Hi, we need a tabletop forklift robot on mecanum wheels for our warehouse-automation courses. It comes as a set with a small table to collect from, a pallet and a dummy load. Our training workshop will build 50 sets a year itself, and trainees will wire, program and repair them. So it has to come apart with hand tools, and no lead should fit a socket meant for another job. Please stay under 800 euros in parts per set, with no tooling that 50 a year can't carry.

It takes the pallet off the table and sets it on shelves up to 320 mm high. Payload is 0.5 kg, pallet included, and it has to survive 1 kg, because somebody will try. With 0.5 kg on, the fork's tip shouldn't sag more than 3 mm. Lifting at 10 mm/s and driving at 0.2 m/s is enough, for two hours on a charge. If the power goes, the load stays up. The table carries 15 N. Trainees need a distance reading low down ahead of the robot and another at the fork, and red warning lights.

It lives indoors on smooth bench tops at normal room temperature. People will lean a hand on the body, so count on 30 N. The lift must not press on a finger with more than 140 N, the ISO/TS 15066 figure we work to. The robot stands in a locker 400 deep, 300 wide and 550 high (mm), and the whole set should weigh under 3.5 kg so that one person can carry it. We charge from the 19 V laptop supplies we already have, with a 5.5 x 2.5 mm plug, centre plus.

# The design

**1. Load cases**

Three cases size the lift: 5 N in use, 10 N as the overload, and a stall with the fork's tip caught. The last is the worst, so the motor's force must be limited first. The body sees a 30 N hand.

**2. The nose goes under the table**

A fork ahead of the wheels needs a counterweight and length: a 290 mm body plus the 117 mm of blade that stands in the pallet is 407 mm, too long for the locker. Instead the low front of the robot drives under the table and the fork passes over it. The deck is 60 mm high and the table's underside 72 mm. Between the legs there are 325 mm for a robot 262 mm wide over its wheels.

The load's centre then lies only 24 mm ahead of the front axle. The overload tips with 10 N x 0.024 m = 0.24 N m. Mast, rail, screw and lift motor, about 0.7 kg and at least 219 mm behind that axle, hold it down with 1.5 N m.

**3. A screw holds the load, and the current limits the force**

A belt would be faster, but it drops the load when the power goes unless a brake is added. A Tr8 x 2 screw has a lead angle of about 5 degrees against a friction angle of about 9, or 6 in fresh grease, so it locks itself. At 300 rpm it gives 10 mm/s.

- The stepper gives 0.14 N m at 1 A. Set to 0.51 A peak in quarter steps, it gives 0.14 x 0.51 / 1.41 = 0.05 N m.
- At 32 % efficiency (those angles give 36 %, less some for drag) that is 2π x 0.05 x 0.32 / 0.002 = about 50 N at stall. Half of it is rated at speed. Carriage and 1 kg need 14 N.
- In fresh grease (46 %) it reaches 74 N. Going down, the 14 N of weight adds to that: 88 N, under the finger limit.

A 625 bearing in the mast foot takes the thrust, so the motor's bearings take none. A second one under the cap steadies the screw and lets it float lengthwise.

**4. A ball rail, because play grows towards the tip**

Plain slides in the mast would be cheaper. But 0.1 mm of play over 31 mm becomes almost 1 mm at the fork's tip, a third of the allowance. So a size 9 rail carries two blocks 31 mm apart. The overload acts 243 mm ahead of the screw: 2.4 N m, or about 80 N on each block. At stall it is 74 N x 0.289 m = 21 N m, or 690 N each, against a static rating of 2.55 kN.

The 360 mm rail is used almost fully: the blocks stop 0.5 mm from its lower end and 2.5 mm from its upper end, for 297 mm of stroke.

Two guides would fight, so the brass nut floats 0.7 mm sideways in an aluminium nut block and only the rail guides. Eight M3 x 20 screws clamp guide plate and nut block to the rail blocks and enter their 3 mm threads by 2.5 mm.

**5. A mast hollowed from behind**

The mast is a 50 x 19 mm section of 6061. Solid, its 412 mm would weigh 1.06 kg. Two grooves in front and a channel behind bring it to about 0.32 kg; without them the set would pass 3.5 kg. The channel also takes the two leads that run up the mast, which are laid in from behind with their plugs on.

The mast stands 38 mm deep in a nylon foot. The foot's four M4 screws lie within 10 mm of a bulkhead and the rear wall, which bear the moment.

**6. A tapered blade in PLA**

The fork enters a pallet channel 19 mm high and clears the table's edge by 3 mm at its lowest. It is 67 mm wide, 13 mm thick at the root and 3.5 mm at the tip. Stiffness decides the material: PLA is stiffer than PETG. It is printed solid, with its layers along the blade. At stall it sees about 23 MPa at the screw line (74 N x 237 mm on 750 mm³).

**7. Bought wheels on metal brackets**

Thirty-six rollers are not worth making for 50 sets, so 60 mm wheels are bought in two hands, like hands on the diagonals. At 63 rpm they run 0.2 m/s. If drag is a tenth of 30 N, each wheel needs 3 N x 0.03 m / 4 = 0.023 N m; the gearmotors are rated at 0.2. Each motor sits on a bent 3 mm aluminium bracket, screwed to wall and floor.

**8. Printed shells with room for scatter**

A mould at, say, 10,000 euros adds 200 euros to each set in the first year, so the cost aim rules moulding out. The shells are PA12, printed in powder, which needs no supports around bulkheads and posts.

Deck screws stand up to 246 mm apart, where two prints may differ by some 0.7 mm. So ribs locate the covers, and the M2.5 screws have 3.3 mm holes. Deck ribs 8 mm deep bear the hand: 30 N on one rib over 150 mm gives about 22 MPa. A rib as deep stiffens the lid beside the stop button, where 30 N over 78 mm gives about 11 MPa.

**9. Power, sensors and leads**

An 11.1 V, 2.6 Ah pack stands in the right tower, over the rear axle. The rocker switch cuts all drives, but low between the wheels it can't be hit in haste. So a latching stop button on the left tower is wired in series with it. Its contact takes 10 A, more than the 7.5 A fuse lets through. The charge socket feeds a charger on the main board, which works with the robot on or off. One ultrasonic ranger looks out at axle height, one rides on the carriage, and a red beacon stands on each tower. The lift homes on a lever switch at the foot; another ends the rise.

**Making**

- Nylon powder printing: body, deck, tower front, lid, cradle, mast foot, top plate, carriage housing, side covers, beacon straps. Bearing seats are cut afterwards.
- Filament printing: fork (PLA); cap, pallet and hollow cube (PETG).
- Milling: mast and nut block, each with its rail seat and shoulder cut together.
- Turning: couplers from hexagon bar, beacons from acrylic rod.
- Laser cutting: motor brackets, then bent; guide plate, then counterbored; foam pad.
- Routing: table top and legs in birch plywood.
- Circuit boards: FR4.

**Assembly and service**

1. Set the inserts; fit the nose ranger, wheel drives, main board, rocker and charge socket.
2. Fit cradle, battery and tower front.
3. Build the lift aside: foot, motor, screw, mast with rail, nut block, guide plate, switches, cap, housing and fork.
4. Lower the lift in and fix it with four screws through the floor.
5. Fit beacons and stop button to the lid, bring it in from behind the mast, plug in the leads, set the stepper driver to 0.51 A and seal its trimmer with lacquer, close the deck, fit the wheels.
6. Screw the table together and set pallet and cube on it.

The lid gives access to the battery, the deck to the board with its plugs and to the front drives. With both off and its four plugs drawn, the lift comes out whole and frees the rear drives.

**Check against the brief**

- 800 euros: not costed. Printing, bought wheels and no moulds serve it, but every part must be priced for 50 sets before release.
- Hand tools: met. Covers, boards, drives and lift are screwed. Glued in, the beacons and their LEDs couldn't be repaired, so a strap with two screws holds each pair under the lid.
- Programming: not shown. Neither main board nor body has a port for it in the model; one must be added, or a controller chosen that loads by radio.
- Leads: missed in part. With one plug for each kind of job, the four wheels or the two rangers could be swapped among themselves. So each socket on the main board and the switches differs from those of every other lead in series or number of ways, at the price of some empty contacts; only the two beacons, which light together, are alike. But the motors' own sockets are alike, and so are the rangers', and leads can still be swapped there. Before release each lead must be clamped to its part; where a clamp can grip beside the plug has to be worked out, and the model doesn't have it.
- Shelves at 320 mm: met for height, as the pallet's feet reach 364 mm; a shelf must leave more than 60 mm free beneath it for the nose, and the buyer has yet to say whether theirs do.
- 0.5 kg: lift force met, 14 N needed even at 1 kg against 25 N rated. Surviving 1 kg: to be tested.
- Sag of 3 mm: estimated at 2.7 mm, to be tested.
- 10 mm/s and 0.2 m/s: met by calculation at 11.1 V, but driving has nothing to spare (63 rpm x 188 mm = 0.2 m/s); it drives slower as the pack empties, and then misses. Gearmotors with a lower ratio than 75:1 must be chosen; the torque allows it.
- Two hours: to be tested; the pack allows 1.3 A on average.
- Load held without power: met at rest; under shaking, in fresh grease, to be tested.
- Table, 15 N: met, about 6 MPa between its holes against some 60 for birch plywood, if its face grain runs from leg to leg.
- Distance readings and lights: met, but with a load on, the upper ranger sees only the load; whether the courses need a reading past it must be asked.
- 30 N hand: met on the deck by calculation, 22 MPa against some 45 for printed PA12; the free front edges of the towers' side walls, and the gearbox bushes on which the wheels overhang, are to be tested.
- 140 N on a finger: met, 88 N, but only with the driver set to 0.51 A. At 1 A it would reach about 160 N, so the trimmer is sealed.
- Locker: met, 333 x 262 x 493 mm.
- 3.5 kg: not shown yet; budgeted at 2.7 kg, nearer 3.2 kg piece by piece. That leaves under a tenth for scatter, so the first set must be weighed.
- 19 V supply: the socket fits; the charging circuit is to be tested.

Weak spots: the two mast screws bear straight on nylon and may need retightening; their counterbores must be widened to take washers. The fork must stay under 50 °C. The lift has no encoder, so a stall loses its position until it homes again; the control must home it before each job. The wheels' lugs run under 2 mm off the floor, so smooth surfaces only.

One I don't accept untried: when the stop button cuts the drives, the screw stays locked. Before release it must be tried whether turning it by hand frees a finger.

design.py (build123d, millimetres) builds the pieces and their assembly, and ends with product, the parts list, where each made piece names the folder of its shop programs. Its other words: bodies: what moves as one, the first standing still; joins: how the copies of a body hold; joints: a tree, each at 0 in the pose drawn; after: joints that move first; loose: taken away before the rest moves; stops: copies that meet at the end of a range; couples: gears, screws, belts and cables; followers: pushed along until they touch; rolls: how it runs on the floor; cables: drawn only; order: each copy with the way it comes from, and how far; show: about six seconds of the product at work; along: threaded on before the wire is fixed; carries: the load of its use; yearly: how many are made in a year; spec: the ratings, loads, sizes and flows of such a product; drives: what moves each axis; tools: tool points with their payload; unit: two parts of one bought reducer or screw. Part 1 of 3:

FILE: design.py
import functools
import math

from build123d import *


# Robot frame: x across (+x is the robot's left side), the fork points to -y, y = 0 is the front of the towers.

# Body, deck and towers
BODY_W = 200
BODY_FRONT = -208
BODY_REAR = 82
BODY_Z = 9
FRONT_R = 10
REAR_CUT = (16, 6)  # the rear corners are cut back so far across and along
REAR_R = 5
WALL = 2
FLOOR = 2
FLOOR_Z = BODY_Z + FLOOR
INNER_X = BODY_W / 2 - WALL
INNER_REAR = BODY_REAR - WALL
DECK_Z = 60
TOWER_Z = 156
WELL_W = 75
WELL_REAR = 79
SILL_Z = 80
PLAY = 0.3  # between prints that locate each other
LEAD_IN = 0.4
RIB = 1.6
RIB_H = 3
BULKHEAD_Y = (-152, 0)
BULKHEAD_T = 2.4
FRONT_WINDOWS = [(x, 34, 54, 34) for x in (-58, 0, 58)]  # middle across and up, width, height
REAR_WINDOWS = [(-46, 41, 40, 16), (0, 39, 20, 18), (46, 41, 40, 16)]  # no larger than the plugs need, as this bulkhead bears the mast
FLOOR_RIB_X = 74
DECK_RIB_X = 33
DECK_RIB = (2, 8)
FRONT_RIB_X = 41.5
FRONT_RIB = (2, 10)
POST_D = 8
DECK_SCREWS = [(s * x, y) for x, y in ((94, -4), (52, -202)) for s in (1, -1)]
LID_SCREWS = [(s * 94, 6.5) for s in (1, -1)]
SINK = 2.6  # counterbore of the M2.5 cap screws
SINK_D = 5.3  # its diameter, which leaves the head no less room than the hole leaves the shank
COVER_HOLE = 3.3  # for the M2.5 screws of deck and lid: 0.4 all round takes up the scatter of two large prints
LID_LUGS = (74, -74)
LID_LUG_Z = 148
LID_BRIDGE = (3.7, 12, 16, 8)  # thickness, height, drop under the lid, width of its hangers
VENTS = (5, 6, 3, 30, 105)  # slots behind the left tower: count, pitch, width, height, height of their middle
VENT_X = 58

# Beacons, rocker, charge socket
BEACONS = [(s * 75, 13) for s in (1, -1)]
BEACON_D = 13
BEACON_H = 14
BEACON_FLANGE = (16, 4)  # under the lid
BEACON_END = TOWER_Z - WALL - BEACON_FLANGE[1]
BEACON_STRAP = (8, 2.5, 11)  # width, thickness, its screws from the middle
STRAP_SCREWS = [(x + s * BEACON_STRAP[2], y) for x, y in BEACONS for s in (1, -1)]
LED_BORE = (5.1, 10)  # for a 5 mm LED
LED_SEAT = (6.2, 1, 4)  # in the strap: diameter and depth for its rim, hole for its legs
STOP_AT = (74, 46)  # latching stop button for a 22 mm hole
STOP_NECK = (22, 12)
STOP_KEY = (3, 12)  # keeps it from turning: width, reach from the axis
STOP_COLLAR = (28, 8)
STOP_HEAD = (30, 12)
STOP_NUT = (27, 4)
STOP_BORE = (16, 8)  # in the neck's end, for the contact's tongues
STOP_GROOVE = (17, 5, 2)  # in that bore: diameter, distance from the neck's end, width
STOP_TONGUES = (15.6, 12.6, 7, 4)  # outside, inside, length, gaps between them
STOP_BEAD = (16.8, 14.8, 1.6)  # catches in the groove: diameter below and above, height
STOP_CONTACT = (26, 26, 28)
STOP_TABS = (-4, 4)
STOP_RIB_X = 55
ROCKER_AT = (BODY_W / 2, -20.5, 48)
ROCKER_RIM = (21, 15, 2)
ROCKER_CUT = (19.4, 13)  # cut-out of a 21 x 15 rocker switch in a 2 mm panel
ROCKER_DEPTH = 12.5
ROCKER_TILT = 10
ROCKER_TABS = (0, 7)
ROCKER_TAB = (0.8, 4.8, 7.5)
JACK_AT = (BODY_W / 2, -132, 44)
JACK_NECK = (12, 11, 14)  # M12 x 1 barrel socket: diameter, across flats, length
JACK_FLANGE = (13.8, 2)
JACK_TAGS = (0, -4)  # centre pin, which is plus, and sleeve
JACK_TAG = (2.2, 0.4, 4.5)

# Mecanum wheels, bought: 60 x 30, nine rollers, a 6.7 hexagon socket and a 3.2 centre hole
AXLE_Y = (55, -178)
WHEEL_X = 116.5
WHEEL_D = 60
AXLE_Z = WHEEL_D / 2
WHEEL_W = 30
WHEEL_PHASE = 24
WHEEL_HEX = 6.7
WHEEL_HOLE = 3.2
ROLLERS = 9
ROLLER_ANGLE = 45
ROLLER_D = 12
ROLLER_END_D = 9
ROLLER_L = 25
ROLLER_R = (WHEEL_D - ROLLER_D) / 2
ROLLER_BORE = 2.1
PIN_D = 2
PIN_HEAD = (3.2, 0.5)
LUG_GAP = 25.4
LUG_T = 2.2
LUG_D = (5.2, 4.2)  # at the roller and at the pin's head: the lugs run 1.7 over the floor, of which give and play take 0.7 with one wheel light
LUG_ROOT = (8, 6.5, 11)  # width, thickness, depth under the pin
DRUM_D = 33.5
DRUM_BORE = 30.5
RIM_D = 38
RIM_T = 3
SPOKES = 10
SPOKE_T = 1.4
SPOKE_Z = (3, 11)
BOSS_D = 8
BOSS_Z = 11.5
NAVE = (12, -5.5)  # diameter, inner end
COUPLER_AF = 12
COUPLER_L = 22
COUPLER_X = 97  # its inner end
COUPLER_STUB = (WHEEL_HEX - 0.1, 7.4, 11)  # for the wheel's hexagon: across flats, over the corners, length
COUPLER_SET = 4.5  # set screw from its inner end
COUPLER_END = COUPLER_X + COUPLER_L - WHEEL_X

# Wheel motors: 25 mm gearmotor with two M3 holes 17 apart and a 4 mm D shaft
GEARBOX = (25, 21)
MOTOR_CAN = (24.4, 31)
ENCODER_L = 11
ENCODER_PLUG = (16, 58)  # its end from the axis, and behind the face
MOTOR_BUSH = (7, 2.5)
MOTOR_SHAFT = (4, 3.5, 12)  # diameter, over the flat, length
MOTOR_HOLES = (-8.5, 8.5)
MOTOR_TAP = 5
BRACKET_T = 3
BRACKET_X = 96  # outer face
BRACKET_W = 28
BRACKET_TOP = (40, 22, 14, 6)  # width over the ears; top, foot of the ears and waist above the axle
BRACKET_FOOT = 20
BRACKET_R = 3
BRACKET_BORE = 7.3
BRACKET_EARS = [(s * 16.5, 18) for s in (1, -1)]
BRACKET_FEET = [(-14, s * 8.5) for s in (1, -1)]
MOTOR_X = BRACKET_X - BRACKET_T
COUPLER_BORE = MOTOR_X + MOTOR_SHAFT[2] - COUPLER_X  # the shaft's end stops the coupler 1 off the bracket

# Mast: milled from flat bar 50 x 20; depths count from its face
SCREW_Y = 41
MAST_W = 50
MAST_D = 19
MAST_Y = 56.5
MAST_Z = 52
MAST_TOP = 464
MAST_L = MAST_TOP - MAST_Z
MAST_LAND = 4.7
MAST_RIB = 9
MAST_GROOVE = 6.7
MAST_BACK = MAST_Y - SCREW_Y  # the mast's face behind the screw's axis
RAIL_SEAT = (0.8, 1.5)  # depth, and width of the shoulder that lines the rail up
CHANNEL = (44, 8.5, 10, 7)  # open to the rear, for the leads: width, depth of its floor, solid end above it, corners
CABLE_SLOT = (5, 4)  # width, and depth in the flanges; the leads are laid in from behind with their plugs on
CABLE_NOTCHES = [(-1, 305), (-1, 100), (1, 100)]  # side, height
CHANNEL_CLIPS = [(-1, 128.5), (-1, 248.5), (1, 168.5), (1, 288.5), (1, 408.5)]  # side of the lead, height
MAST_CLIP = (3.3, 275)  # screw of the cable clip on its side
MAST_SCREWS = (60, 83)  # heights of the two that draw it against the foot's tongue
MAST_PORTS = [(s * 14.5, 12.5) for s in (1, -1)]  # the top plate's screws
MAST_DOWELS = [(s * 21.5, 12.5) for s in (1, -1)]
DOWEL = (3, 10, 3)  # diameter, length, how far it stands out
DOWEL_HOLES = ((DOWEL[0] - 0.02, 8), (DOWEL[0] + 0.02, 3.6))  # reamed: tight in the mast, sliding in the top plate

# Miniature profile rail, size 9, tapped from below, with two standard blocks that take the fork's moment as a pair of forces
RAIL = (9, 6.5, 360)
RAIL_WAIST = 7.4
RAIL_Y = MAST_Y + RAIL_SEAT[0]
RAIL_Z = 91
RAIL_PITCH = 20
RAIL_HOLES = [RAIL_Z + RAIL_PITCH * (k + 0.5) for k in (*range(0, 18, 2), 17)]  # both end holes and every second between take a screw; the others are left off
RAIL_TAP = 5
BLOCK = (20, 10, 28.9, 18.9)  # width, height over the rail's seat, length, length of the steel
BLOCK_Z = (106, 137)  # as low as the foot allows, behind the guide plate
BLOCKS_MIDDLE = sum(BLOCK_Z) / 2
BLOCK_HOLES = [(x, z) for x in (-7.5, 7.5) for z in (-5, 5)]
BLOCK_TAP = 3
BLOCK_SCREW_L = 20  # M3, tightened to 1 N m
BLOCK_BITE = BLOCK_TAP - 0.5  # five turns; the longest screw within tolerance still clears the hole's floor

# Mast foot and lift drive
FOOT_Z = 13
FOOT_W = 56
FOOT_Y = (-21.5, 37.5)  # from the screw's axis
FOOT_TOP = 90
FOOT_WALL = 3
FOOT_SCREWS = [(s * 25.5, y) for y in (-30.5, 32) for s in (1, -1)]  # close by the bulkhead and the rear wall, which bear the mast's moment
FOOT_BOSS = (11, 12)
FOOT_RIB_X = 32.5
FOOT_DECK = (-12, 10)  # front edge and thickness of the bearing deck
FOOT_WINDOW = (8, 16)  # for air: its middle, diameter
FOOT_KEYWAY = (20, 8)  # for the coupling's key
FOOT_STOPS = (8, 5)  # width and depth of two posts under the guide plate
TONGUE_SINK = 5  # counterbore of the mast's screws
TONGUE_POCKETS = (13, 13, 28, 10.5)  # middle across, width, height, depth
ACCESS_D = 6.5
NEMA = (42.3, 20, 4.5)  # NEMA 17: square, length, corners
NEMA_CAPS = (5, 6)
NEMA_HOLES = [(x, y) for x in (-15.5, 15.5) for y in (-15.5, 15.5)]
NEMA_TAP = 4.5
NEMA_PILOT = (22, 2)
NEMA_SHAFT = (5, 4.5, 22, 15)  # diameter, over the flat, length, length of the flat
NEMA_Z = 48
COUPLING = (16, 20)
COUPLING_Z = 62
COUPLING_SETS = (4, 16)
E_CLIP = (3.2, 7, 0.6)  # DIN 6799 under the lower bearing: groove, outside, thickness
BEARING = (5, 8.5, 16, 5)  # 625 at each end of the screw: bore, inner ring, outside, width
BEARING_SEAT = (BEARING[2] - 0.08, BEARING[3])
KEEPERS = [(s * 11, 0) for s in (1, -1)]  # two screws whose heads hold the lower bearing down
KEEPER = (3, 6, 8, 2.2)  # thread, length, head, its height
BEARING_LIP = 13
SCREW_D = 8  # Tr8 x 2
SCREW_LEAD = 2
SCREW_JOURNALS = (17, 6)  # below and above
SCREW_FLOAT = 1  # end play under the upper bearing, which is captive between its lip and the screw's shoulder
SCREW_L = MAST_TOP - FOOT_TOP - SCREW_FLOAT
NUT = (22, 10.2, 3.5, 15, 1.5)  # flange, barrel, flange's thickness, length, spigot
NUT_FLATS = 10.4
NUT_HOLES = (-8, 8)
NUT_Z = BLOCKS_MIDDLE - NUT[3] / 2 + NUT[4]  # the flange's underside; the nut lies between the screws of the two blocks
NUT_FLOAT = 0.7  # sideways, all round: the nut follows the screw, and only the rail guides

# Top plate and cap
PLATE_T = 5
PLATE_FRONT = -23.5  # from the screw's axis
PLATE_CUT = 15
PLATE_R = 5
PLATE_BOSS = (21, 7)
PLATE_LUG = (21, 5, 9)
PLATE_RIB = (2, 8)
CAP_W = 45
CAP_H = 24
CAP_REAR = 34
CAP_R = 20.5
CAP_WALL = 1.6
CAP_SCREWS = [(s * 6.5, 4.5) for s in (1, -1)]

# Limit switches: 13 x 6 lever switch on a small board
SWITCH = (12.8, 5.8, 6.5)
SWITCH_HINGE = (-5.4, 6.8)
SWITCH_LEVER = (10.8, 3.2, 12.5)  # length, width, slope
SWITCH_PINS = (-5.08, 0, 5.08)
SWITCH_PRESSED = 7.6  # the lever's tip over the board at the end of the stroke
SWITCH_SWING = (9.1, 10.5)  # of the lever, to the end of the stroke and to its case
LIMIT_BOARD = (26, -3.5, 14, 4)  # width, front and rear edge from the switch, corners
LIMIT_HOLES = [(s * 9.5, 9) for s in (1, -1)]
LIMIT_SOCKET = 10.5  # on the back of the board, from the switch
LIMIT_DRILLS = (2.4, 1.2)  # screws, pins
SHIM = (3, 6, 0.5)  # under each board; rings of 0.1 to 1 set each switch to trip 0.3 before the carriage's stop
LOW_LIMIT_Y = 22.5  # ahead of the heads of the lower block's screws
TOP_LIMIT_Y = 26
PCB_T = 1.6

# Carriage and fork
CARRIAGE_W = 67
CARRIAGE_TOP = 167
CARRIAGE_Z = 100  # underside, and origin of the carriage's pieces
CARRIAGE_H = CARRIAGE_TOP - CARRIAGE_Z
HOUSING_D = 29
HOUSING_SIDE = 5
HOUSING_FLOOR = 10  # floor and sides take the fork's moment to the guide plate
HOUSING_WINDOW = 13  # for a look at the ranger's plug
GUIDE_T = 4
GUIDE_SCREWS = [(s * 28.5, z) for z in (6, 61) for s in (1, -1)]
GUIDE_WINDOW = (14, 18, 21, 46)  # width, height, and its middle across and up
GUIDE_CLIP = (-21, 26)
GUIDE_HOLES = [(x, middle - CARRIAGE_Z + z) for middle in BLOCK_Z for x, z in BLOCK_HOLES]
GUIDE_TAB_R = 1.5
FLARE = 17.5
FLARE_R = (45, 25)
HEEL_T = 5
ARCH_R = 14
WEB_W = 46
WEB_REAR = -2
WEB_BRACE = 10  # where it meets the housing's underside
COVER = (22.5, 52, 1.5)
COVER_AT = (12.8, 39.5)
COVER_SCREWS = [(14.5, 54), (14.5, 19)]
NUT_BLOCK = (34, -4, 47)  # width, underside and top over the carriage's underside
NUT_BLOCK_Z = CARRIAGE_Z + NUT_BLOCK[1]
NUT_BLOCK_T = RAIL_Y - BLOCK[1] - HOUSING_D - GUIDE_T
NUT_SHOULDER = 1.5  # lines it up on the sides of both blocks
GUIDE_SINK = (6, GUIDE_T + NUT_BLOCK_T + BLOCK_BITE - BLOCK_SCREW_L)  # counterbores of the blocks' screws: diameter, depth
HEAD_RELIEF = (6.5, 3)  # in the housing's floor, for the heads of those screws: width, depth
NUT_AXIS = RAIL_Y - BLOCK[1] - SCREW_Y  # ahead of the nut block's rear face
NUT_SLOTS = ((SCREW_D + 2, NUT_AXIS + SCREW_D / 2 + 1), (NUT[1] + 2 * NUT_FLOAT, NUT_AXIS + NUT_FLATS / 2 + NUT_FLOAT))  # width and depth for the screw and for the nut
NUT_CORNER = 3
NUT_POCKET = (NUT[3] + 2 * NUT_CORNER, BLOCKS_MIDDLE - NUT_BLOCK_Z)  # its length, and its middle over the nut block's underside
FLANGE_SLOT = (4, NUT[0] + 2 * NUT_FLOAT, NUT_Z + NUT[2] - NUT_BLOCK_Z)  # its height, its width between its round ends, and its roof over the nut block's underside
FORK_Z = 86
FORK_T = 13
FORK_TIP = -248  # the pallet's deck lies on its flat top, which reaches 44 past the load's centre
FORK_TAPER = (-130, 6.7)  # where the taper eases, and the thickness there
FORK_NOSE = (3.5, 1.5)  # thickness and chamfer of the tip
FORK_SCREWS = [(x, -11) for x in (-16, 0, 16)]
FORK_SINK = 2.4
LIFT_RANGE = (0, MAST_TOP - CARRIAGE_TOP)  # at home the fork clears the table by 3 and the deck by 13

# Ultrasonic rangers: 45 x 20 board, eyes of 16 at a pitch of 26
RANGER = (45, 20, PCB_T)
EYE = (16, 12)
EYES = (-13, 13)
RANGER_HOLES = [(x, y) for x in (-20.5, 20.5) for y in (-8, 8)]
RANGER_HEADER = (8, 2.54, 1.1)  # four holes along one edge: off the middle, pitch, diameter
RANGER_BOSS = 4.4
LIFT_RANGER = (5.6, 140.5)  # the board's face and its middle
NOSE_RANGER = (-201, AXLE_Z)

# Battery: 3S lithium-ion pack, 70 x 55 x 23
BATTERY = (23, 55, 70)
BATTERY_AT = (-51.5, 45.5, 80.5)  # middle of its underside
CRADLE_H = 36
CRADLE_PLAY = 0.6
CRADLE_SCREWS = (4, 28)
PAD = (14, 40, 5)  # foam, squeezed to 3.5

# Main board and its sockets
BOARD = (130, 90)
BOARD_AT = (0, -78, 17.5)
BOARD_HOLES = [(x, y) for x in (-60, 0, 60) for y in (-28, 28)]
BOARD_DRILL = 3.2
SERIES = {  # JST: pitch, ends, width, height, mated height, pin, hole
    "PH": (2, 3.9, 4.5, 6, 8, 0.5, 0.75), "XH": (2.5, 4.9, 5.75, 7, 9.8, 0.64, 1), "VH": (3.96, 3.9, 8.5, 9.4, 16.5, 1.14, 1.7),
}
SOCKETS = {  # series, ways, x, y, turn; only the beacons share a plug
    "battery": ("VH", 3, 58, 15, 90), "rocker": ("VH", 2, 58, 1, 90), "stop": ("VH", 4, 43, 22, 0), "charger": ("XH", 3, 58, -14, 90),
    "rear left": ("XH", 6, 36, 39, 0), "front left": ("XH", 8, 38.5, -39, 0), "rear right": ("XH", 7, -34.75, 39, 0), "front right": ("XH", 9, -32.25, -39, 0),
    "stepper": ("XH", 5, -2, 39, 0), "lift ranger": ("PH", 4, -17, 39, 0), "nose ranger": ("PH", 5, 0, -39, 0),
    "low limit": ("PH", 2, 10, 39, 0), "top limit": ("PH", 3, 20, 39, 0), "left beacon": ("XH", 2, 52, 39, 0), "right beacon": ("XH", 2, -52, 39, 0),
}
CHARGE_PLUS, CHARGE_MINUS = 1, 3  # contacts of the charger's plug

# Table, pallet and load
TABLE = (343, 190, 76)
TABLE_AT = (-10, -219)
TABLE_T = 4
TABLE_HOLE = 23
TABLE_GRID = (31.8, 33.3, 10, 5)
LEG_T = 9
LEG_WINDOW = (171, 10, 62.5, 9.5)  # length, sill, head, corners
ROUTER_R = 3.5  # inside corners of the window
LEG_SCREWS = (-90, -30, 30, 90)
TABLE_SCREW = (2.2, 0.9)  # hole and countersink
LEG_X = (TABLE[0] - LEG_T) / 2
PILOT = (1.4, 9)
PALLET = (152, 142, 23.5)
PALLET_Y = -202
PALLET_T = 4.5
RUNNER = (9, 4, 4)  # thickness at the deck and at the foot, height of the foot
SLOTS = [s * x for x in (25, 35, 45, 55, 65) for s in (1, -1)]
SLOT = (4.5, 134)
PICK_UP = TABLE[2] + PALLET[2] - PALLET_T - FORK_Z  # the lift at which the fork meets the pallet's deck
CUBE = (128, 124, 122)
CUBE_AT = (-9, -200)
CUBE_WALL = 1.2  # hollow, open below

# Standard screws: head diameter, head height, key
CAP_HEAD = {2.5: (4.5, 2.5, 2), 3: (5.5, 3, 2.5), 4: (7, 4, 3)}
BUTTON_HEAD = {3: (5.7, 1.65, 2), 4: (7.6, 2.2, 2.5)}
PAN_HEAD = {1.6: (3, 1.3), 2.2: (4.2, 1.8)}
CLEAR = {1.6: 2, 2.2: 2.6, 2.5: 2.9, 3: 3.4, 4: 4.5}
INSERT_HOLE = {2.5: 3.5, 3: 4, 4: 5.6}  # for heat-set inserts
LARGE_INSERT_L = 8.1
COUNTERSINK = 6.8  # ISO 10642 M3
CLIP = (2.6, 6, 0.8, 11, 3.2)  # P-clip: cable, width, band, screw from the cable, end past the screw

UP = (Align.CENTER, Align.CENTER, Align.MIN)
DOWN = (Align.CENTER, Align.CENTER, Align.MAX)
X, Y, Z = Vector(1, 0, 0), Vector(0, 1, 0), Vector(0, 0, 1)
SIDES = (1, -1)
CORNERS = [(side, y) for side in SIDES for y in AXLE_Y]
WHEELS = ["rear left", "front left", "rear right", "front right"]
HANDS = [-1, 1, 1, -1]  # like hands on the diagonals


def facing(point, way, x_dir=None):
    """A place at point whose z axis looks along way."""
    return Location(Plane(Vector(point), x_dir=x_dir, z_dir=Vector(way)))


def block(xs, ys, zs, mode=Mode.ADD):
    """A box between two values on each axis."""
    with Locations((sum(xs) / 2, sum(ys) / 2, sum(zs) / 2)):
        Box(abs(xs[1] - xs[0]), abs(ys[1] - ys[0]), abs(zs[1] - zs[0]), mode=mode)


def across(width):
    return -width / 2, width / 2


def bores(points, way, d, depth, lead=0.0):
    """Flat-bottomed holes into the face that looks along way, with a lead-in."""
    with Locations(*[facing(p, way) for p in points]):
        Cylinder(d / 2, depth, align=DOWN, mode=Mode.SUBTRACT)
        if lead:
            Cone(d / 2, d / 2 + lead, lead, align=DOWN, mode=Mode.SUBTRACT)


def posts(points, way, d, height):
    with Locations(*[facing(p, way) for p in points]):
        Cylinder(d / 2, height, align=UP)


def insert_holes(points, way, d, depth):
    """Seats of heat-set inserts for a thread of d."""
    bores(points, way, INSERT_HOLE[d], depth, 0.3)


def plan(inset=0.0):
    """The body's outline from above."""
    half, (cut_x, cut_y) = BODY_W / 2, REAR_CUT
    with BuildSketch() as outline:
        Polygon((-half, BODY_FRONT), (half, BODY_FRONT), (half, BODY_REAR - cut_y), (half - cut_x, BODY_REAR), (cut_x - half, BODY_REAR), (-half, BODY_REAR - cut_y), align=None)
        fillet(outline.vertices().filter_by(lambda v: v.Y > 0), REAR_R)
        fillet(outline.vertices().group_by(Axis.Y)[0], FRONT_R)
        if inset:
            offset(amount=-inset)
    return outline.sketch


def ranger_mount(place, reach):
    """Four bosses and two bores for a ranger whose board lies reach behind the wall's inner face."""
    with Locations(place):
        with Locations(*RANGER_HOLES):
            Cylinder(RANGER_BOSS / 2, reach + 0.5, align=UP)
            Cylinder(0.65, 4.2, align=UP, mode=Mode.SUBTRACT)
        with Locations(*[(x, 0) for x in EYES]):
            Cylinder(EYE[0] / 2 + PLAY, EYE[1], align=UP, mode=Mode.SUBTRACT)
            with Locations((0, 0, reach)):
                Cone(EYE[0] / 2 + PLAY + LEAD_IN, EYE[0] / 2 + PLAY, LEAD_IN, align=UP, mode=Mode.SUBTRACT)


NOSE_RANGER_AT = facing((0, *NOSE_RANGER), -Y, X)
LIFT_RANGER_AT = facing((0, *LIFT_RANGER), -Y, Z)
DECK_SEAT = DECK_Z - WALL - RIB_H
LID_SEAT = TOWER_Z - WALL - RIB_H
LID_POST = LID_SEAT - WALL
BOARD_POSTS = [(BOARD_AT[0] + x, BOARD_AT[1] + y) for x, y in BOARD_HOLES]
EAR_SCREWS = {side: [(side * BODY_W / 2, y + u, AXLE_Z + v) for y in AXLE_Y for u, v in BRACKET_EARS] for side in SIDES}
FLOOR_SCREWS = [(side * (BRACKET_X + u), y + v, BODY_Z) for side, y in CORNERS for u, v in BRACKET_FEET]
CRADLE_HOLES = [(BATTERY_AT[0], BODY_REAR, BATTERY_AT[2] + z) for z in CRADLE_SCREWS]


def make_body():
    with BuildPart() as body:
        extrude(Pos(0, 0, BODY_Z) * plan(), TOWER_Z - WALL - BODY_Z)
        extrude(Pos(0, 0, FLOOR_Z) * plan(WALL), TOWER_Z, mode=Mode.SUBTRACT)
        # bulkheads with windows for the leads, and floor ribs between them
        for y, windows in zip(BULKHEAD_Y, (FRONT_WINDOWS, REAR_WINDOWS)):
            with BuildSketch(Plane.XZ.offset(-y)):
                with Locations((0, FLOOR_Z)):
                    Rectangle(2 * INNER_X, DECK_Z - WALL - FLOOR_Z, align=(Align.CENTER, Align.MIN))
                for x, z, wide, high in windows:
                    with Locations((x, z)):
                        RectangleRounded(wide, high, 4, mode=Mode.SUBTRACT)
            extrude(amount=BULKHEAD_T / 2, both=True)
        for s in SIDES:
            block((s * FLOOR_RIB_X, s * (FLOOR_RIB_X + RIB)), BULKHEAD_Y, (FLOOR_Z, BOARD_AT[2]))
        block(across(BODY_W), (BODY_FRONT, WALL), (DECK_Z - WALL, TOWER_Z), Mode.SUBTRACT)
        # a ledge with a lip backs the tower front; the deck's edge holds it from ahead
        block(across(2 * INNER_X), (0, 2 * WALL + PLAY), (DECK_SEAT - WALL, DECK_Z - WALL))
        block(across(2 * INNER_X), (WALL + PLAY, 2 * WALL + PLAY), (DECK_Z - WALL, DECK_Z + WALL))
        # seat of the mast foot, between two ribs
        block(across(2 * FOOT_RIB_X), (0, INNER_REAR), (FLOOR_Z, FOOT_Z))
        for s in SIDES:
            block((s * (FOOT_RIB_X - 1), s * (FOOT_RIB_X + 1)), (0, INNER_REAR), (FLOOR_Z, FOOT_Z + RIB_H))
        bores([(x, SCREW_Y + y, BODY_Z) for x, y in FOOT_SCREWS], -Z, CLEAR[4], FOOT_Z - BODY_Z)
        # pads and holes for the wheel drives
        for side, y in CORNERS:
            block((side * BRACKET_X, side * INNER_X), (y - BRACKET_TOP[0] / 2, y + BRACKET_TOP[0] / 2), (FLOOR_Z + 2 * BRACKET_T, AXLE_Z + BRACKET_TOP[1]))
        for side in SIDES:
            through = BODY_W / 2 - BRACKET_X
            bores([(side * BODY_W / 2, y, AXLE_Z) for y in AXLE_Y], side * X, COUPLER_AF + 4, through)
            bores(EAR_SCREWS[side], side * X, CLEAR[2.5], through)
            bores(EAR_SCREWS[side], side * X, SINK_D, CAP_HEAD[2.5][1])
        bores(FLOOR_SCREWS, -Z, CLEAR[3], FLOOR)
        # posts for deck, lid and board
        posts([(x, y, FLOOR_Z) for x, y in DECK_SCREWS], Z, POST_D + 1, DECK_SEAT - FLOOR_Z)
        bores([(x, y, DECK_Z) for x, y in DECK_SCREWS], Z, POST_D - PLAY, DECK_Z - DECK_SEAT)
        insert_holes([(x, y, DECK_SEAT) for x, y in DECK_SCREWS], Z, 2.5, 6)
        for x, y in LID_SCREWS:
            block((x - math.copysign(POST_D / 2, x), math.copysign(INNER_X, x)), (y - POST_D / 2, y + POST_D / 2), (LID_POST - 10, LID_POST))
        insert_holes([(x, y, LID_POST) for x, y in LID_SCREWS], Z, 2.5, 6)
        posts([(x, y, FLOOR_Z) for x, y in BOARD_POSTS], Z, POST_D - 1, BOARD_AT[2] - FLOOR_Z)
        insert_holes([(x, y, BOARD_AT[2]) for x, y in BOARD_POSTS], Z, 3, 5.5)
        # rear wall: screws of the lid and the battery's cradle, and vents for the lift motor
        bores([(x, BODY_REAR, LID_LUG_Z) for x in LID_LUGS] + CRADLE_HOLES, Y, CLEAR[3], WALL)
        count, pitch, wide, high, middle = VENTS
        with BuildSketch(Plane.XZ.offset(-BODY_REAR)):
            with Locations((VENT_X, middle)):
                with GridLocations(pitch, 1, count, 1):
                    SlotOverall(high, wide, rotation=90)
        extrude(amount=WALL, mode=Mode.SUBTRACT)
        # rocker switch, charge socket and ranger
        with BuildSketch(Plane.YZ.offset(BODY_W / 2)):
            with Locations(JACK_AT[1:]):
                Circle(JACK_NECK[0] / 2 + 0.15)
                Rectangle(2 * JACK_NECK[0], JACK_NECK[1] + PLAY, mode=Mode.INTERSECT)
            with Locations(ROCKER_AT[1:]):
                Rectangle(ROCKER_CUT[0], ROCKER_CUT[1] + 0.2)
        extrude(amount=-WALL, mode=Mode.SUBTRACT)
        ranger_mount(NOSE_RANGER_AT, NOSE_RANGER[0] - BODY_FRONT - WALL)
    return body.part


def sunk_bosses(points, top):
    """Bosses under a lid with counterbored holes for M2.5 cap screws."""
    posts([(x, y, top - WALL) for x, y in points], -Z, POST_D - 3 * PLAY, RIB_H)
    bores([(x, y, top) for x, y in points], Z, COVER_HOLE, WALL + RIB_H)
    bores([(x, y, top) for x, y in points], Z, SINK_D, SINK)


def make_deck():
    front, rear = BULKHEAD_Y[0] + BULKHEAD_T / 2 + PLAY, BULKHEAD_Y[1] - BULKHEAD_T / 2 - PLAY
    with BuildPart() as deck:
        extrude(Pos(0, 0, DECK_Z) * plan(), -WALL)
        block(across(BODY_W), (0, BODY_REAR), (0, DECK_Z), Mode.SUBTRACT)
        with BuildSketch(Plane.XY.offset(DECK_Z - WALL)):  # a frame of ribs locates it between walls and bulkheads
            with Locations((0, (front + rear) / 2)):
                Rectangle(2 * (INNER_X - PLAY), rear - front)
                Rectangle(2 * (INNER_X - PLAY - RIB), rear - front - 2 * RIB, mode=Mode.SUBTRACT)
        extrude(amount=PLAY - RIB_H)
        with BuildSketch(Plane.XY.offset(DECK_Z - WALL)):  # deep ribs bear a hand
            with Locations((0, (front + rear) / 2)):
                Rectangle(2 * (INNER_X - PLAY), DECK_RIB[0])
                with Locations((DECK_RIB_X, 0), (-DECK_RIB_X, 0)):
                    Rectangle(DECK_RIB[0], rear - front)
        extrude(amount=-DECK_RIB[1])
        sunk_bosses(DECK_SCREWS, DECK_Z)
    return deck.part


def make_tower_front():
    under, (thick, deep) = TOWER_Z - WALL, FRONT_RIB
    with BuildPart() as front:
        block(across(BODY_W), (0, WALL), (DECK_Z - WALL, under))
        block(across(WELL_W), (0, WALL), (SILL_Z, under), Mode.SUBTRACT)
        for s, (x, y) in zip(SIDES, LID_SCREWS):  # behind each tower a rib, and a tab that the lid's screw clamps
            block((s * FRONT_RIB_X, s * (FRONT_RIB_X + thick)), (WALL, WALL + deep), (DECK_Z + RIB_H, LID_SEAT))
            block((x - s * POST_D / 2, s * (INNER_X - PLAY)), (WALL, y + POST_D / 2), (LID_POST, LID_SEAT))
        bores([(x, y, LID_SEAT) for x, y in LID_SCREWS], Z, COVER_HOLE, WALL)
    return front.part


def make_tower_lid():
    """One lid over both towers, open to the front, so that it comes off past the mast."""
    under, (thick, high, drop, hanger) = TOWER_Z - WALL, LID_BRIDGE
    with BuildPart() as lid:
        for inset, mode in ((WALL + PLAY, Mode.ADD), (WALL + PLAY + RIB, Mode.SUBTRACT)):  # a lip inside the walls
            with BuildSketch(Plane.XY.offset(under)):
                add(plan(inset))
                with Locations((0, inset)):
                    Rectangle(BODY_W, BODY_REAR, align=(Align.CENTER, Align.MIN), mode=Mode.INTERSECT)
            extrude(amount=PLAY - RIB_H, mode=mode)
        block(across(WELL_W + 2 * WALL), (0, BODY_REAR), (0, under), Mode.SUBTRACT)
        for s in SIDES:  # ribs along the well
            block((s * FRONT_RIB_X, s * (FRONT_RIB_X + RIB)), (WALL + PLAY, INNER_REAR - PLAY), (under + PLAY - RIB_H, under))
        with BuildSketch(Plane.XZ.offset(PLAY - INNER_REAR)):  # a bridge behind the mast ties its two halves together
            with Locations((0, under)):
                Rectangle(WELL_W + 2 * hanger, drop + high, align=(Align.CENTER, Align.MAX))
                RectangleRounded(WELL_W, 2 * drop, 4, mode=Mode.SUBTRACT)
        extrude(amount=thick)
        extrude(Pos(0, 0, under) * plan(), WALL)
        block(across(BODY_W), (BODY_FRONT, 0), (0, TOWER_Z), Mode.SUBTRACT)
        block(across(WELL_W), (0, WELL_REAR), (under, TOWER_Z), Mode.SUBTRACT)
        sunk_bosses(LID_SCREWS, TOWER_Z)
        # beacons, and posts for the screws of their straps, a little short so that the straps clamp the flanges
        bores([(x, y, TOWER_Z) for x, y in BEACONS], Z, BEACON_D + PLAY, WALL)
        seats = [(x, y, BEACON_END + PLAY) for x, y in STRAP_SCREWS]
        posts(seats, Z, 5, BEACON_FLANGE[1] - PLAY)
        bores(seats, -Z, 1.8, BEACON_FLANGE[1] + 0.2)
        # stop button, with a rib beside it that bears the hand
        x, y = STOP_AT
        bores([(x, y, TOWER_Z)], Z, STOP_NECK[0] + PLAY, WALL)
        block([x + u for u in across(STOP_KEY[0] + PLAY)], (y, y + STOP_KEY[1] + PLAY), (under, TOWER_Z), Mode.SUBTRACT)
        block((STOP_RIB_X, STOP_RIB_X + DECK_RIB[0]), (WALL + PLAY, INNER_REAR - PLAY), (under - DECK_RIB[1], under))
        for x in LID_LUGS:
            block((x - POST_D / 2, x + POST_D / 2), (INNER_REAR - 7, INNER_REAR), (LID_LUG_Z - POST_D / 2, under))
        insert_holes([(x, INNER_REAR, LID_LUG_Z) for x in LID_LUGS], Y, 3, 5.5)
    return lid.part


def make_beacon():
    """The lid's top on z = 0; it goes in from below, up to its flange."""
    d, thick = BEACON_FLANGE
    with BuildPart() as beacon:
        Cylinder(BEACON_D / 2, BEACON_H, align=UP)
        chamfer(beacon.edges().group_by(Axis.Z)[-1], LEAD_IN)
        Cylinder(BEACON_D / 2, WALL, align=DOWN)
        posts([(0, 0, -WALL)], -Z, d, thick)
        bores([(0, 0, -WALL - thick)], -Z, *LED_BORE)
    return beacon.part


def make_beacon_strap():
    """Its top lies under the beacon's flange and holds the LED by its rim."""
    wide, thick, reach = BEACON_STRAP
    rim, deep, legs = LED_SEAT
    with BuildPart() as strap:
        with BuildSketch():
            SlotCenterToCenter(2 * reach, wide)
        extrude(amount=-thick)
        bores([(0, 0, 0)], Z, rim, deep)
        bores([(0, 0, 0)], Z, legs, thick)
        bores([(s * reach, 0, 0) for s in SIDES], Z, CLEAR[2.2], thick)
    return strap.part


def make_battery_cradle():
    wide, long = BATTERY[0] + 2 * CRADLE_PLAY, BATTERY[1] + 2 * CRADLE_PLAY
    back = INNER_REAR - BATTERY_AT[1]
    with BuildPart() as cradle:
        block(across(wide + 2 * RIB), (-long / 2 - RIB, back), (-WALL, CRADLE_H))
        block(across(wide), across(long), (0, CRADLE_H), Mode.SUBTRACT)
        chamfer(cradle.faces().sort_by(Axis.Z)[-1].inner_wires()[0].edges(), 2 * LEAD_IN)
        with BuildSketch(Plane.YZ):
            with Locations((0, CRADLE_H / 2)):
                RectangleRounded(long - 16, CRADLE_H - 14, 5)
        extrude(amount=wide, both=True, mode=Mode.SUBTRACT)
        insert_holes([(0, back, z) for z in CRADLE_SCREWS], Y, 3, 5)
    return cradle.part


def make_battery_pad():
    with BuildPart() as pad:
        with BuildSketch():
            RectangleRounded(*PAD[:2], 2)
        extrude(amount=PAD[2])
    return pad.part


def bracket_ears():
    """Half of the bracket's upright above its waist, along the body and up from the axle."""
    wide, top, foot, waist = BRACKET_TOP
    return [(BRACKET_W / 2, waist), (wide / 2, foot), (wide / 2, top)]


def make_motor_bracket():
    """Origin on the axle, in the face that lies on the body's wall; the foot reaches to -x."""
    low, r = FLOOR_Z - AXLE_Z, BRACKET_R + BRACKET_T
    half = [(BRACKET_W / 2, low + r), *bracket_ears()]
    with BuildPart() as bracket:
        with BuildSketch(Plane.YZ) as upright:
            Polygon(*half, *[(-u, v) for u, v in reversed(half)], align=None)
            fillet(upright.vertices().group_by(Axis.Y)[-1], BRACKET_R)
            Circle(BRACKET_BORE / 2, mode=Mode.SUBTRACT)
            with Locations(*BRACKET_EARS):
                Circle(2.5 / 2, mode=Mode.SUBTRACT)
        extrude(amount=-BRACKET_T)
        with BuildSketch(Plane.XZ):
            with Locations((-r, low + r)):
                Circle(r)
                Circle(BRACKET_R, mode=Mode.SUBTRACT)
                Rectangle(r, r, align=(Align.MIN, Align.MAX), mode=Mode.INTERSECT)
            with Locations((-r, low)):
                Rectangle(BRACKET_FOOT - r, BRACKET_T, align=(Align.MAX, Align.MIN))
        extrude(amount=BRACKET_W / 2, both=True)
        fillet(bracket.edges().filter_by(Axis.Z).group_by(Axis.X)[0], BRACKET_R)
        bores([(u, v, low) for u, v in BRACKET_FEET], -Z, 3, BRACKET_T)
        bores([(0, u, 0) for u in MOTOR_HOLES], X, CLEAR[3], BRACKET_T, (COUNTERSINK - CLEAR[3]) / 2)
    return bracket.part


def make_wheel_coupler():
    corner, (flats, over, long) = COUPLER_AF / math.sqrt(3), COUPLER_STUB
    collar, r = COUPLER_L - long, over / 2
    with BuildPart() as coupler:
        with BuildSketch(Plane.XZ):
            Polygon((0, 0), (corner - 1, 0), (corner + 1, 2), (corner + 1, collar - 2), (corner - 1, collar), (r, collar), (r, COUPLER_L - 0.8), (r - 0.8, COUPLER_L), (0, COUPLER_L), align=None)
        revolve(axis=Axis.Z)
        with BuildSketch():
            RegularPolygon(COUPLER_AF / 2, 6, major_radius=False)
        extrude(amount=COUPLER_L, mode=Mode.INTERSECT)
        with BuildSketch(Plane.XY.offset(collar)):
            Circle(corner)
            RegularPolygon(flats / 2, 6, major_radius=False, mode=Mode.SUBTRACT)
        extrude(amount=long, mode=Mode.SUBTRACT)
        bores([(0, 0, 0)], -Z, MOTOR_SHAFT[0], COUPLER_BORE, 0.3)
        bores([(0, 0, COUPLER_L)], Z, 3, COUPLER_L)
        bores([(0, COUPLER_AF / 2, COUPLER_SET)], Y, 3, COUPLER_AF / 2)
    return coupler.part


def mast_grooves():
    """From and to, across the mast, of the two grooves in its face."""
    outer, rib = MAST_W / 2 - MAST_LAND, MAST_RIB / 2
    return (-outer, -rib - RAIL_SEAT[1]), (rib, outer)


def make_mast():
    """Its face on y = 0, its lower end on z = 0."""
    (wide, floor, solid, corner), (slot, notch) = CHANNEL, CABLE_SLOT
    with BuildPart() as mast:
        block(across(MAST_W), (0, MAST_D), (0, MAST_L))
        for xs in mast_grooves():
            block(xs, (0, MAST_GROOVE), (0, MAST_L), Mode.SUBTRACT)
        block(across(MAST_RIB), (0, RAIL_SEAT[0]), (0, MAST_L), Mode.SUBTRACT)
        # the channel behind it, and the leads' ways out
        with BuildSketch(Plane.XZ.offset(-MAST_D)):
            RectangleRounded(wide, 2 * (MAST_L - solid), corner)
            Rectangle(slot, 2 * MAST_L)
        extrude(amount=MAST_D - floor, mode=Mode.SUBTRACT)
        for s, z in CABLE_NOTCHES:
            block((0, s * MAST_W), (MAST_D - notch, MAST_D), (z - MAST_Z - slot / 2, z - MAST_Z + slot / 2), Mode.SUBTRACT)
        # holes for the rail, the foot, the clips and the top plate
        bores([(0, 0, z - MAST_Z) for z in RAIL_HOLES], -Y, CLEAR[3], floor)
        bores([(0, 0, z - MAST_Z) for z in MAST_SCREWS], -Y, 4, floor)
        bores([(0, 0, z - MAST_Z) for _, z in CHANNEL_CLIPS], -Y, 3, floor)
        bores([(-MAST_W / 2, MAST_CLIP[0], MAST_CLIP[1] - MAST_Z)], -X, 3, MAST_LAND)
        bores([(x, y, MAST_L) for x, y in MAST_PORTS], Z, 4, solid + 1)
        bores([(x, y, MAST_L) for x, y in MAST_DOWELS], Z, *DOWEL_HOLES[0])
    return mast.part


LOW_BOARD_AT = Location((0, LOW_LIMIT_Y, CARRIAGE_Z - SWITCH_PRESSED - PCB_T), (0, 0, 180))
TOP_BOARD_AT = Location((0, TOP_LIMIT_Y, MAST_TOP + SWITCH_PRESSED + PCB_T), (0, 180, 0))
FOOT_AT = Pos(0, SCREW_Y, FOOT_Z)
PLATE_AT = Pos(0, SCREW_Y, MAST_TOP)


def make_mast_foot():
    """Origin under the screw's axis. The stepper goes in from below, the mast and the thrust bearing from above."""
    face, seat, top = NEMA_Z - FOOT_Z, MAST_Z - FOOT_Z, FOOT_TOP - FOOT_Z
    shelf = LOW_BOARD_AT.position.Z - SHIM[2] - FOOT_Z
    holes = [(x, LOW_LIMIT_Y - SCREW_Y - y, shelf) for x, y in LIMIT_HOLES]
    inner, deck, socket = FOOT_W - 2 * FOOT_WALL, top - FOOT_DECK[1], (MAST_BACK - PLAY, MAST_BACK + MAST_D + PLAY)
    toe, tongue, rear = FOOT_SCREWS[0][1], MAST_BACK + CHANNEL[1], FOOT_Y[1]
    with BuildPart() as foot:
        with BuildSketch(Plane.YZ):  # its side walls run forward into two toes
            Polygon((toe, 0), (rear, 0), (rear, top), (FOOT_DECK[0], top), (FOOT_DECK[0], seat + 12), (FOOT_Y[0], seat), (toe, FOOT_BOSS[1]), align=None)
        extrude(amount=FOOT_W / 2, both=True)
        block(across(inner), (toe, rear - FOOT_WALL), (0, face), Mode.SUBTRACT)
        block(across(inner), (toe, FOOT_Y[0]), (0, seat), Mode.SUBTRACT)
        block(across(inner), (toe, MAST_BACK - 4), (seat, deck), Mode.SUBTRACT)
        with BuildSketch(Plane.YZ):  # windows for air and for the coupling's key
            with Locations((FOOT_WINDOW[0], face / 2)):
                Circle(FOOT_WINDOW[1] / 2)
            with Locations((0, COUPLING_Z + COUPLING[1] / 2 - FOOT_Z)):
                SlotOverall(*FOOT_KEYWAY, rotation=90)
        extrude(amount=FOOT_W, both=True, mode=Mode.SUBTRACT)
        posts([(x, y, 0) for x, y in FOOT_SCREWS], Z, *FOOT_BOSS)
        insert_holes([(x, y, 0) for x, y in FOOT_SCREWS], -Z, 4, LARGE_INSERT_L + 1)
        # socket of the mast, with a tongue that fills its channel
        with BuildSketch(Plane.XY.offset(top)):
            with Locations((0, socket[0])):
                Rectangle(MAST_W + 2 * PLAY, socket[1] - socket[0], align=(Align.CENTER, Align.MIN))
            with Locations((0, tongue)):
                Rectangle(CHANNEL[0] - 2 * PLAY, MAST_D, align=(Align.CENTER, Align.MIN), mode=Mode.SUBTRACT)
        extrude(amount=seat - top, mode=Mode.SUBTRACT)
        chamfer(foot.faces().sort_by(Axis.Z)[-1].inner_wires()[0].edges(), 2 * LEAD_IN)
        bores([(0, rear, z - FOOT_Z) for z in MAST_SCREWS], Y, CLEAR[4], rear - tongue)
        bores([(0, rear, z - FOOT_Z) for z in MAST_SCREWS], Y, CAP_HEAD[4][0] + 2 * PLAY, TONGUE_SINK)
        x, wide, high, deep = TONGUE_POCKETS
        with BuildSketch(Plane.XZ.offset(-rear)):
            with Locations(*[(s * x, (seat + top) / 2) for s in SIDES]):
                RectangleRounded(wide, high, 2)
        extrude(amount=deep, mode=Mode.SUBTRACT)
        # stepper
        bores([(0, 0, face)], -Z, NEMA_PILOT[0] + PLAY, seat - face, LEAD_IN)
        bores([(x, y, face) for x, y in NEMA_HOLES], -Z, CLEAR[3], seat - face)
        bores([(x, y, top) for x, y in NEMA_HOLES], Z, ACCESS_D, top - seat)
        # the carriage's lower stops
        for s in SIDES:
            block((s * (FOOT_W / 2 - FOOT_STOPS[0]), s * FOOT_W / 2), (FOOT_DECK[0], FOOT_DECK[0] + FOOT_STOPS[1]), (top, CARRIAGE_Z - FOOT_Z))
        # two arms carry the lower limit switch, open under its pins and socket
        for s in SIDES:
            block((s * SWITCH[0] / 2, s * (LIMIT_BOARD[0] / 2 - 1)), (LOW_LIMIT_Y - SCREW_Y - LIMIT_BOARD[2], FOOT_DECK[0]), (shelf - 7, shelf))
        bores(holes, Z, 1.8, 6)
        # thrust bearing
        bores([(0, 0, top)], Z, *BEARING_SEAT, LEAD_IN)
        bores([(0, 0, top)], Z, BEARING_LIP, FOOT_DECK[1])
        bores([(x, y, top) for x, y in KEEPERS], Z, 0.8 * KEEPER[0], KEEPER[1] + 1)
        bores([(0, 0, deck)], -Z, COUPLING[0] + 1.5, COUPLING_Z + COUPLING[1] + 0.8 - FOOT_Z - deck)
    return foot.part


def make_top_plate():
    """Origin on the screw's axis, on the mast's end."""
    inside, rear = CAP_W / 2 - CAP_WALL - PLAY, MAST_BACK + MAST_D
    wide, deep, high = PLATE_LUG
    lug, y = CAP_REAR - CAP_WALL, TOP_LIMIT_Y - SCREW_Y
    seats = [(u, y + v, SWITCH_PRESSED - SHIM[2]) for u, v in LIMIT_HOLES]
    with BuildPart() as plate:
        with BuildSketch() as outline:
            with Locations((0, PLATE_FRONT)):
                Rectangle(MAST_W, rear - PLATE_FRONT, align=(Align.CENTER, Align.MIN))
            chamfer(outline.vertices().group_by(Axis.Y)[0], PLATE_CUT)
            fillet(outline.vertices().filter_by(lambda v: v.Y < 0), PLATE_R)
        extrude(amount=PLATE_T)
        # under the cap: the screw's bearing, the limit switch, the mast's screws and dowels, the cap's lug and a slot for the lead
        posts([(0, 0, 0)], Z, *PLATE_BOSS)
        posts(seats, -Z, SHIM[1], SWITCH_PRESSED - SHIM[2])
        for s in SIDES:  # two ribs stiffen it against the carriage and locate the cap
            block((s * (inside - PLATE_RIB[0]), s * inside), (0, lug - PLAY), (PLATE_T, PLATE_T + PLATE_RIB[1]))
        bores([(0, 0, 0)], -Z, *BEARING_SEAT, LEAD_IN)
        bores([(0, 0, 0)], -Z, BEARING_LIP, SWITCH_PRESSED)
        block(across(SWITCH[0] + 1), (y - SWITCH[1] / 2 - 0.4, y + SWITCH[1] / 2 + 0.4), (0, SWITCH_PRESSED), Mode.SUBTRACT)
        bores(seats, Z, 1.8, 6)
        bores([(u, MAST_BACK + v, 0) for u, v in MAST_PORTS], -Z, CLEAR[4], PLATE_T)
        bores([(u, MAST_BACK + v, 0) for u, v in MAST_DOWELS], -Z, *DOWEL_HOLES[1], 0.3)
        block(across(wide), (lug - deep, lug), (PLATE_T, PLATE_T + high))
        insert_holes([(u, lug, PLATE_T + v) for u, v in CAP_SCREWS], Y, 3, deep)
        block(across(CABLE_SLOT[0]), (MAST_BACK + CHANNEL[1], rear), (0, PLATE_T + high), Mode.SUBTRACT)
    return plate.part


def make_cap():
    half = CAP_W / 2
    with BuildSketch() as outline:
        with Locations((0, -half)):
            Rectangle(CAP_W, half + CAP_REAR, align=(Align.CENTER, Align.MIN))
        chamfer(outline.vertices().group_by(Axis.Y)[0], half * (1 - math.tan(math.radians(22.5))))
        fillet(outline.vertices().filter_by(lambda v: v.Y < 0), CAP_R)
    with BuildPart() as cap:
        extrude(outline.sketch, CAP_H)
        offset(amount=-CAP_WALL, openings=cap.faces().sort_by(Axis.Z)[0])
        bores([(u, CAP_REAR, v) for u, v in CAP_SCREWS], Y, CLEAR[3], CAP_WALL)
    return cap.part

def make_nut_block():
    """Origin in the middle of its lower rear edge; the rear face lies on both blocks of the rail. It rests on the nut's flange, whose flat the slot's floor keeps from turning."""
    wide, low, high = NUT_BLOCK
    tall, (pocket, middle), (slot, flange, roof) = high - low, NUT_POCKET, FLANGE_SLOT
    (screw_w, screw_d), (nut_w, nut_d) = NUT_SLOTS
    with BuildPart() as part:
        block(across(wide), (-NUT_BLOCK_T, 0), (0, tall))
        block((-wide / 2, -BLOCK[0] / 2), (0, NUT_SHOULDER), (0, tall))
        block(across(screw_w), (-screw_d, 0), (0, tall), Mode.SUBTRACT)
        with BuildSketch(Plane.XZ.offset(-NUT_SHOULDER)):  # the flange's slot is shut at both ends, so that the piece is a stiff beam from block to block
            with Locations((0, middle)):
                RectangleRounded(nut_w, pocket, NUT_CORNER)
            with Locations((0, roof - slot / 2)):
                SlotCenterToCenter(flange, slot)
        extrude(amount=NUT_SHOULDER + nut_d, mode=Mode.SUBTRACT)
        bores([(x, 0, z - low) for x, z in GUIDE_HOLES], Y, CLEAR[3], NUT_BLOCK_T)
    return part.part


def make_guide_plate():
    """Lies flat; its underside faces forward on the robot, y is up."""
    wide, high, x, y = GUIDE_WINDOW
    with BuildPart() as plate:
        with BuildSketch() as outline:
            Rectangle(CARRIAGE_W, CARRIAGE_H, align=(Align.CENTER, Align.MIN))
            Rectangle(NUT_BLOCK[0], -NUT_BLOCK[1], align=(Align.CENTER, Align.MAX))  # a tab for the lowest screws
            fillet(outline.vertices().filter_by(lambda v: abs(v.X) < CARRIAGE_W / 2 - 1), GUIDE_TAB_R)
            with Locations((x, y), (-x, y)):
                RectangleRounded(wide, high, 3, mode=Mode.SUBTRACT)
        extrude(amount=GUIDE_T)
        bores([(u, v, 0) for u, v in GUIDE_HOLES], -Z, CLEAR[3], GUIDE_T)
        bores([(u, v, 0) for u, v in GUIDE_HOLES], -Z, *GUIDE_SINK)
        bores([(u, v, GUIDE_T) for u, v in GUIDE_SCREWS], Z, CLEAR[3], GUIDE_T, (COUNTERSINK - CLEAR[3]) / 2)
        bores([(-GUIDE_CLIP[0], GUIDE_CLIP[1], GUIDE_T)], Z, 3, GUIDE_T)
    return plate.part


def make_carriage_housing():
    """Origin under the middle of its upright front."""
    (upper, lower), fork, half = FLARE_R, FORK_Z - CARRIAGE_Z, CARRIAGE_W / 2
    turn = math.acos(1 - FLARE / (upper + lower))
    knee = (lower * (1 - math.cos(turn)) - FLARE, fork + lower * math.sin(turn))
    brow = (0, fork + (upper + lower) * math.sin(turn))
    heel, sole, inner = HEEL_T - FLARE, fork - FORK_T, half - HOUSING_SIDE
    with BuildPart() as housing:
        with BuildSketch(Plane.YZ):
            with BuildLine():
                Polyline(brow, (0, CARRIAGE_H), (HOUSING_D, CARRIAGE_H), (HOUSING_D, 0), (heel + ARCH_R, 0))
                RadiusArc((heel + ARCH_R, 0), (heel, -ARCH_R), -ARCH_R)
                Polyline((heel, -ARCH_R), (heel, sole), (-FLARE, sole), (-FLARE, fork))
                RadiusArc((-FLARE, fork), knee, lower)
                RadiusArc(knee, brow, -upper)
            make_face()
        extrude(amount=half, both=True)
        # a web behind the heel takes the fork's tongue
        with BuildSketch(Plane.YZ):
            Polygon((heel, fork), (WEB_REAR, fork), (WEB_BRACE, 0), (WEB_REAR, 1), (heel, -4), align=None)
        extrude(amount=WEB_W / 2, both=True)
        block(across(WEB_W + 2 * PLAY), (-FLARE, WEB_REAR), (sole, fork), Mode.SUBTRACT)
        insert_holes([(x, y, fork) for x, y in FORK_SCREWS], -Z, 4, LARGE_INSERT_L + 1)
        # room for the ranger, with a post in each upper corner
        block(across(2 * inner), (WALL, HOUSING_D), (HOUSING_FLOOR, CARRIAGE_H - WALL), Mode.SUBTRACT)
        with Locations(*{(x, HOUSING_D, 0) for x, _ in BLOCK_HOLES}):
            Box(*HEAD_RELIEF, HOUSING_FLOOR, align=(Align.CENTER, Align.MAX, Align.MIN), mode=Mode.SUBTRACT)
        for x, z in GUIDE_SCREWS:
            block((x - math.copysign(4, x), math.copysign(inner, x)), (WALL, HOUSING_D), (z - 4, z + 4))
        insert_holes([(x, HOUSING_D, z) for x, z in GUIDE_SCREWS], Y, 3, 8)
        ranger_mount(Pos(0, 0, -CARRIAGE_Z) * LIFT_RANGER_AT, LIFT_RANGER[0] - WALL)
        # side windows, rebated for their covers
        for s in SIDES:
            posts([(s * inner, y, z) for y, z in COVER_SCREWS], -s * X, 7, 2.5)
            with BuildSketch(Plane.YZ.offset(s * half)):
                with Locations(COVER_AT):
                    Rectangle(COVER[0] + 2 * PLAY, COVER[1] + 2 * PLAY)
            extrude(amount=-s * COVER[2], mode=Mode.SUBTRACT)
            bores([(s * half, *COVER_AT)], s * X, HOUSING_WINDOW, HOUSING_SIDE)
            bores([(s * half, y, z) for y, z in COVER_SCREWS], s * X, 1.8, HOUSING_SIDE + 2.5)
    return housing.part


def make_side_cover():
    with BuildPart() as cover:
        Box(COVER[2], *COVER[:2])
        bores([(COVER[2] / 2, y - COVER_AT[0], z - COVER_AT[1]) for y, z in COVER_SCREWS], X, CLEAR[2.2], COVER[2])
    return cover.part


def make_fork():
    """Origin on its top face, under the housing's upright front; the blade points to -x."""
    (end, thin), (tip, lead) = FORK_TAPER, FORK_NOSE
    with BuildPart() as fork:
        with BuildSketch(Plane.XZ):
            Polygon((-FLARE, 0), (FORK_TIP + lead, 0), (FORK_TIP, -lead), (FORK_TIP, -tip), (end, -thin), (-FLARE, -FORK_T), align=None)
        extrude(amount=CARRIAGE_W / 2, both=True)
        block((-FLARE, WEB_REAR), across(WEB_W), (-FORK_T, 0))  # tongue
        bores([(y, x, -FORK_T) for x, y in FORK_SCREWS], -Z, CLEAR[4], FORK_T)
        bores([(y, x, -FORK_T) for x, y in FORK_SCREWS], -Z, BUTTON_HEAD[4][0] + 2 * PLAY, FORK_SINK)
    return fork.part


def socket_pins(name):
    """The holes of one socket on the main board."""
    series, ways, x, y, turn = SOCKETS[name]
    steps = [(k - (ways - 1) / 2) * SERIES[series][0] for k in range(ways)]
    return [(x, y + u) if turn else (x + u, y) for u in steps]


def make_main_board():
    with BuildPart() as board:
        with BuildSketch():
            RectangleRounded(*BOARD, 3)
            with Locations(*BOARD_HOLES):
                Circle(BOARD_DRILL / 2, mode=Mode.SUBTRACT)
            for name, (series, *_) in SOCKETS.items():
                with Locations(*socket_pins(name)):
                    Circle(SERIES[series][6] / 2, mode=Mode.SUBTRACT)
        extrude(amount=PCB_T)
    return board.part


def limit_outline():
    wide, front, rear, cut = LIMIT_BOARD
    half = [(wide / 2 - cut, front), (wide / 2, front + cut), (wide / 2, rear)]
    return half + [(-x, y) for x, y in reversed(half)]


LIMIT_PADS = [(k * SERIES["PH"][0], LIMIT_SOCKET) for k in (-1, 0, 1)]  # the upper switch's socket takes all three, the lower one's two


def make_limit_board():
    with BuildPart() as board:
        with BuildSketch():
            Polygon(*limit_outline(), align=None)
            with Locations(*LIMIT_HOLES):
                Circle(LIMIT_DRILLS[0] / 2, mode=Mode.SUBTRACT)
            with Locations(*[(x, 0) for x in SWITCH_PINS]):
                Circle(LIMIT_DRILLS[1] / 2, mode=Mode.SUBTRACT)
            with Locations(*LIMIT_PADS):
                Circle(SERIES["PH"][6] / 2, mode=Mode.SUBTRACT)
        extrude(amount=PCB_T)
    return board.part


def make_table_top():
    with BuildPart() as top:
        with BuildSketch():
            Rectangle(*TABLE[:2])
            with GridLocations(*TABLE_GRID):
                Circle(TABLE_HOLE / 2, mode=Mode.SUBTRACT)
        extrude(amount=TABLE_T)
        bores([(s * LEG_X, y, TABLE_T) for s in SIDES for y in LEG_SCREWS], Z, TABLE_SCREW[0], TABLE_T, TABLE_SCREW[1])
    return top.part


def leg_window():
    """Corners of the window in a table leg."""
    long, sill, head, cut = LEG_WINDOW
    half = [(long / 2 - cut, sill), (long / 2, sill + cut), (long / 2, head - cut), (long / 2 - cut, head)]
    return half + [(-x, y) for x, y in reversed(half)]


def make_table_leg():
    """Lies flat; y is up on the table."""
    high = TABLE[2] - TABLE_T
    with BuildPart() as leg:
        with BuildSketch() as outline:
            Rectangle(TABLE[1], high, align=(Align.CENTER, Align.MIN))
            Polygon(*leg_window(), align=None, mode=Mode.SUBTRACT)
            fillet(outline.faces()[0].inner_wires()[0].vertices(), ROUTER_R)
        extrude(amount=LEG_T)
        bores([(x, high, LEG_T / 2) for x in LEG_SCREWS], Y, *PILOT)
    return leg.part


def make_pallet():
    wide, long, high = PALLET
    root, sole, foot = RUNNER
    half = [(wide / 2 - root, high - PALLET_T), (wide / 2 - sole, foot), (wide / 2 - sole, 0), (wide / 2, 0), (wide / 2, high)]
    with BuildPart() as pallet:
        with BuildSketch(Plane.XZ):
            Polygon(*half, *[(-x, z) for x, z in reversed(half)], align=None)
        extrude(amount=long / 2, both=True)
        with Locations(*[(x, 0, high) for x in SLOTS]):
            Box(*SLOT, PALLET_T, align=DOWN, mode=Mode.SUBTRACT)
    return pallet.part


def make_cube():
    with BuildPart() as cube:
        Box(*CUBE, align=UP)
        offset(amount=-CUBE_WALL, openings=cube.faces().sort_by(Axis.Z)[0])
    return cube.part


# Bought parts


def key_socket(top, af, depth):
    with BuildSketch(Plane.XY.offset(top)) as hexagon:
        RegularPolygon(af / 2, 6, major_radius=False)
    extrude(hexagon.sketch, -depth, mode=Mode.SUBTRACT)


def cross_recess(top, wide):
    with Locations((0, 0, top)):
        Box(wide, wide / 5, wide / 3, align=DOWN, mode=Mode.SUBTRACT)
        Box(wide / 5, wide, wide / 3, align=DOWN, mode=Mode.SUBTRACT)
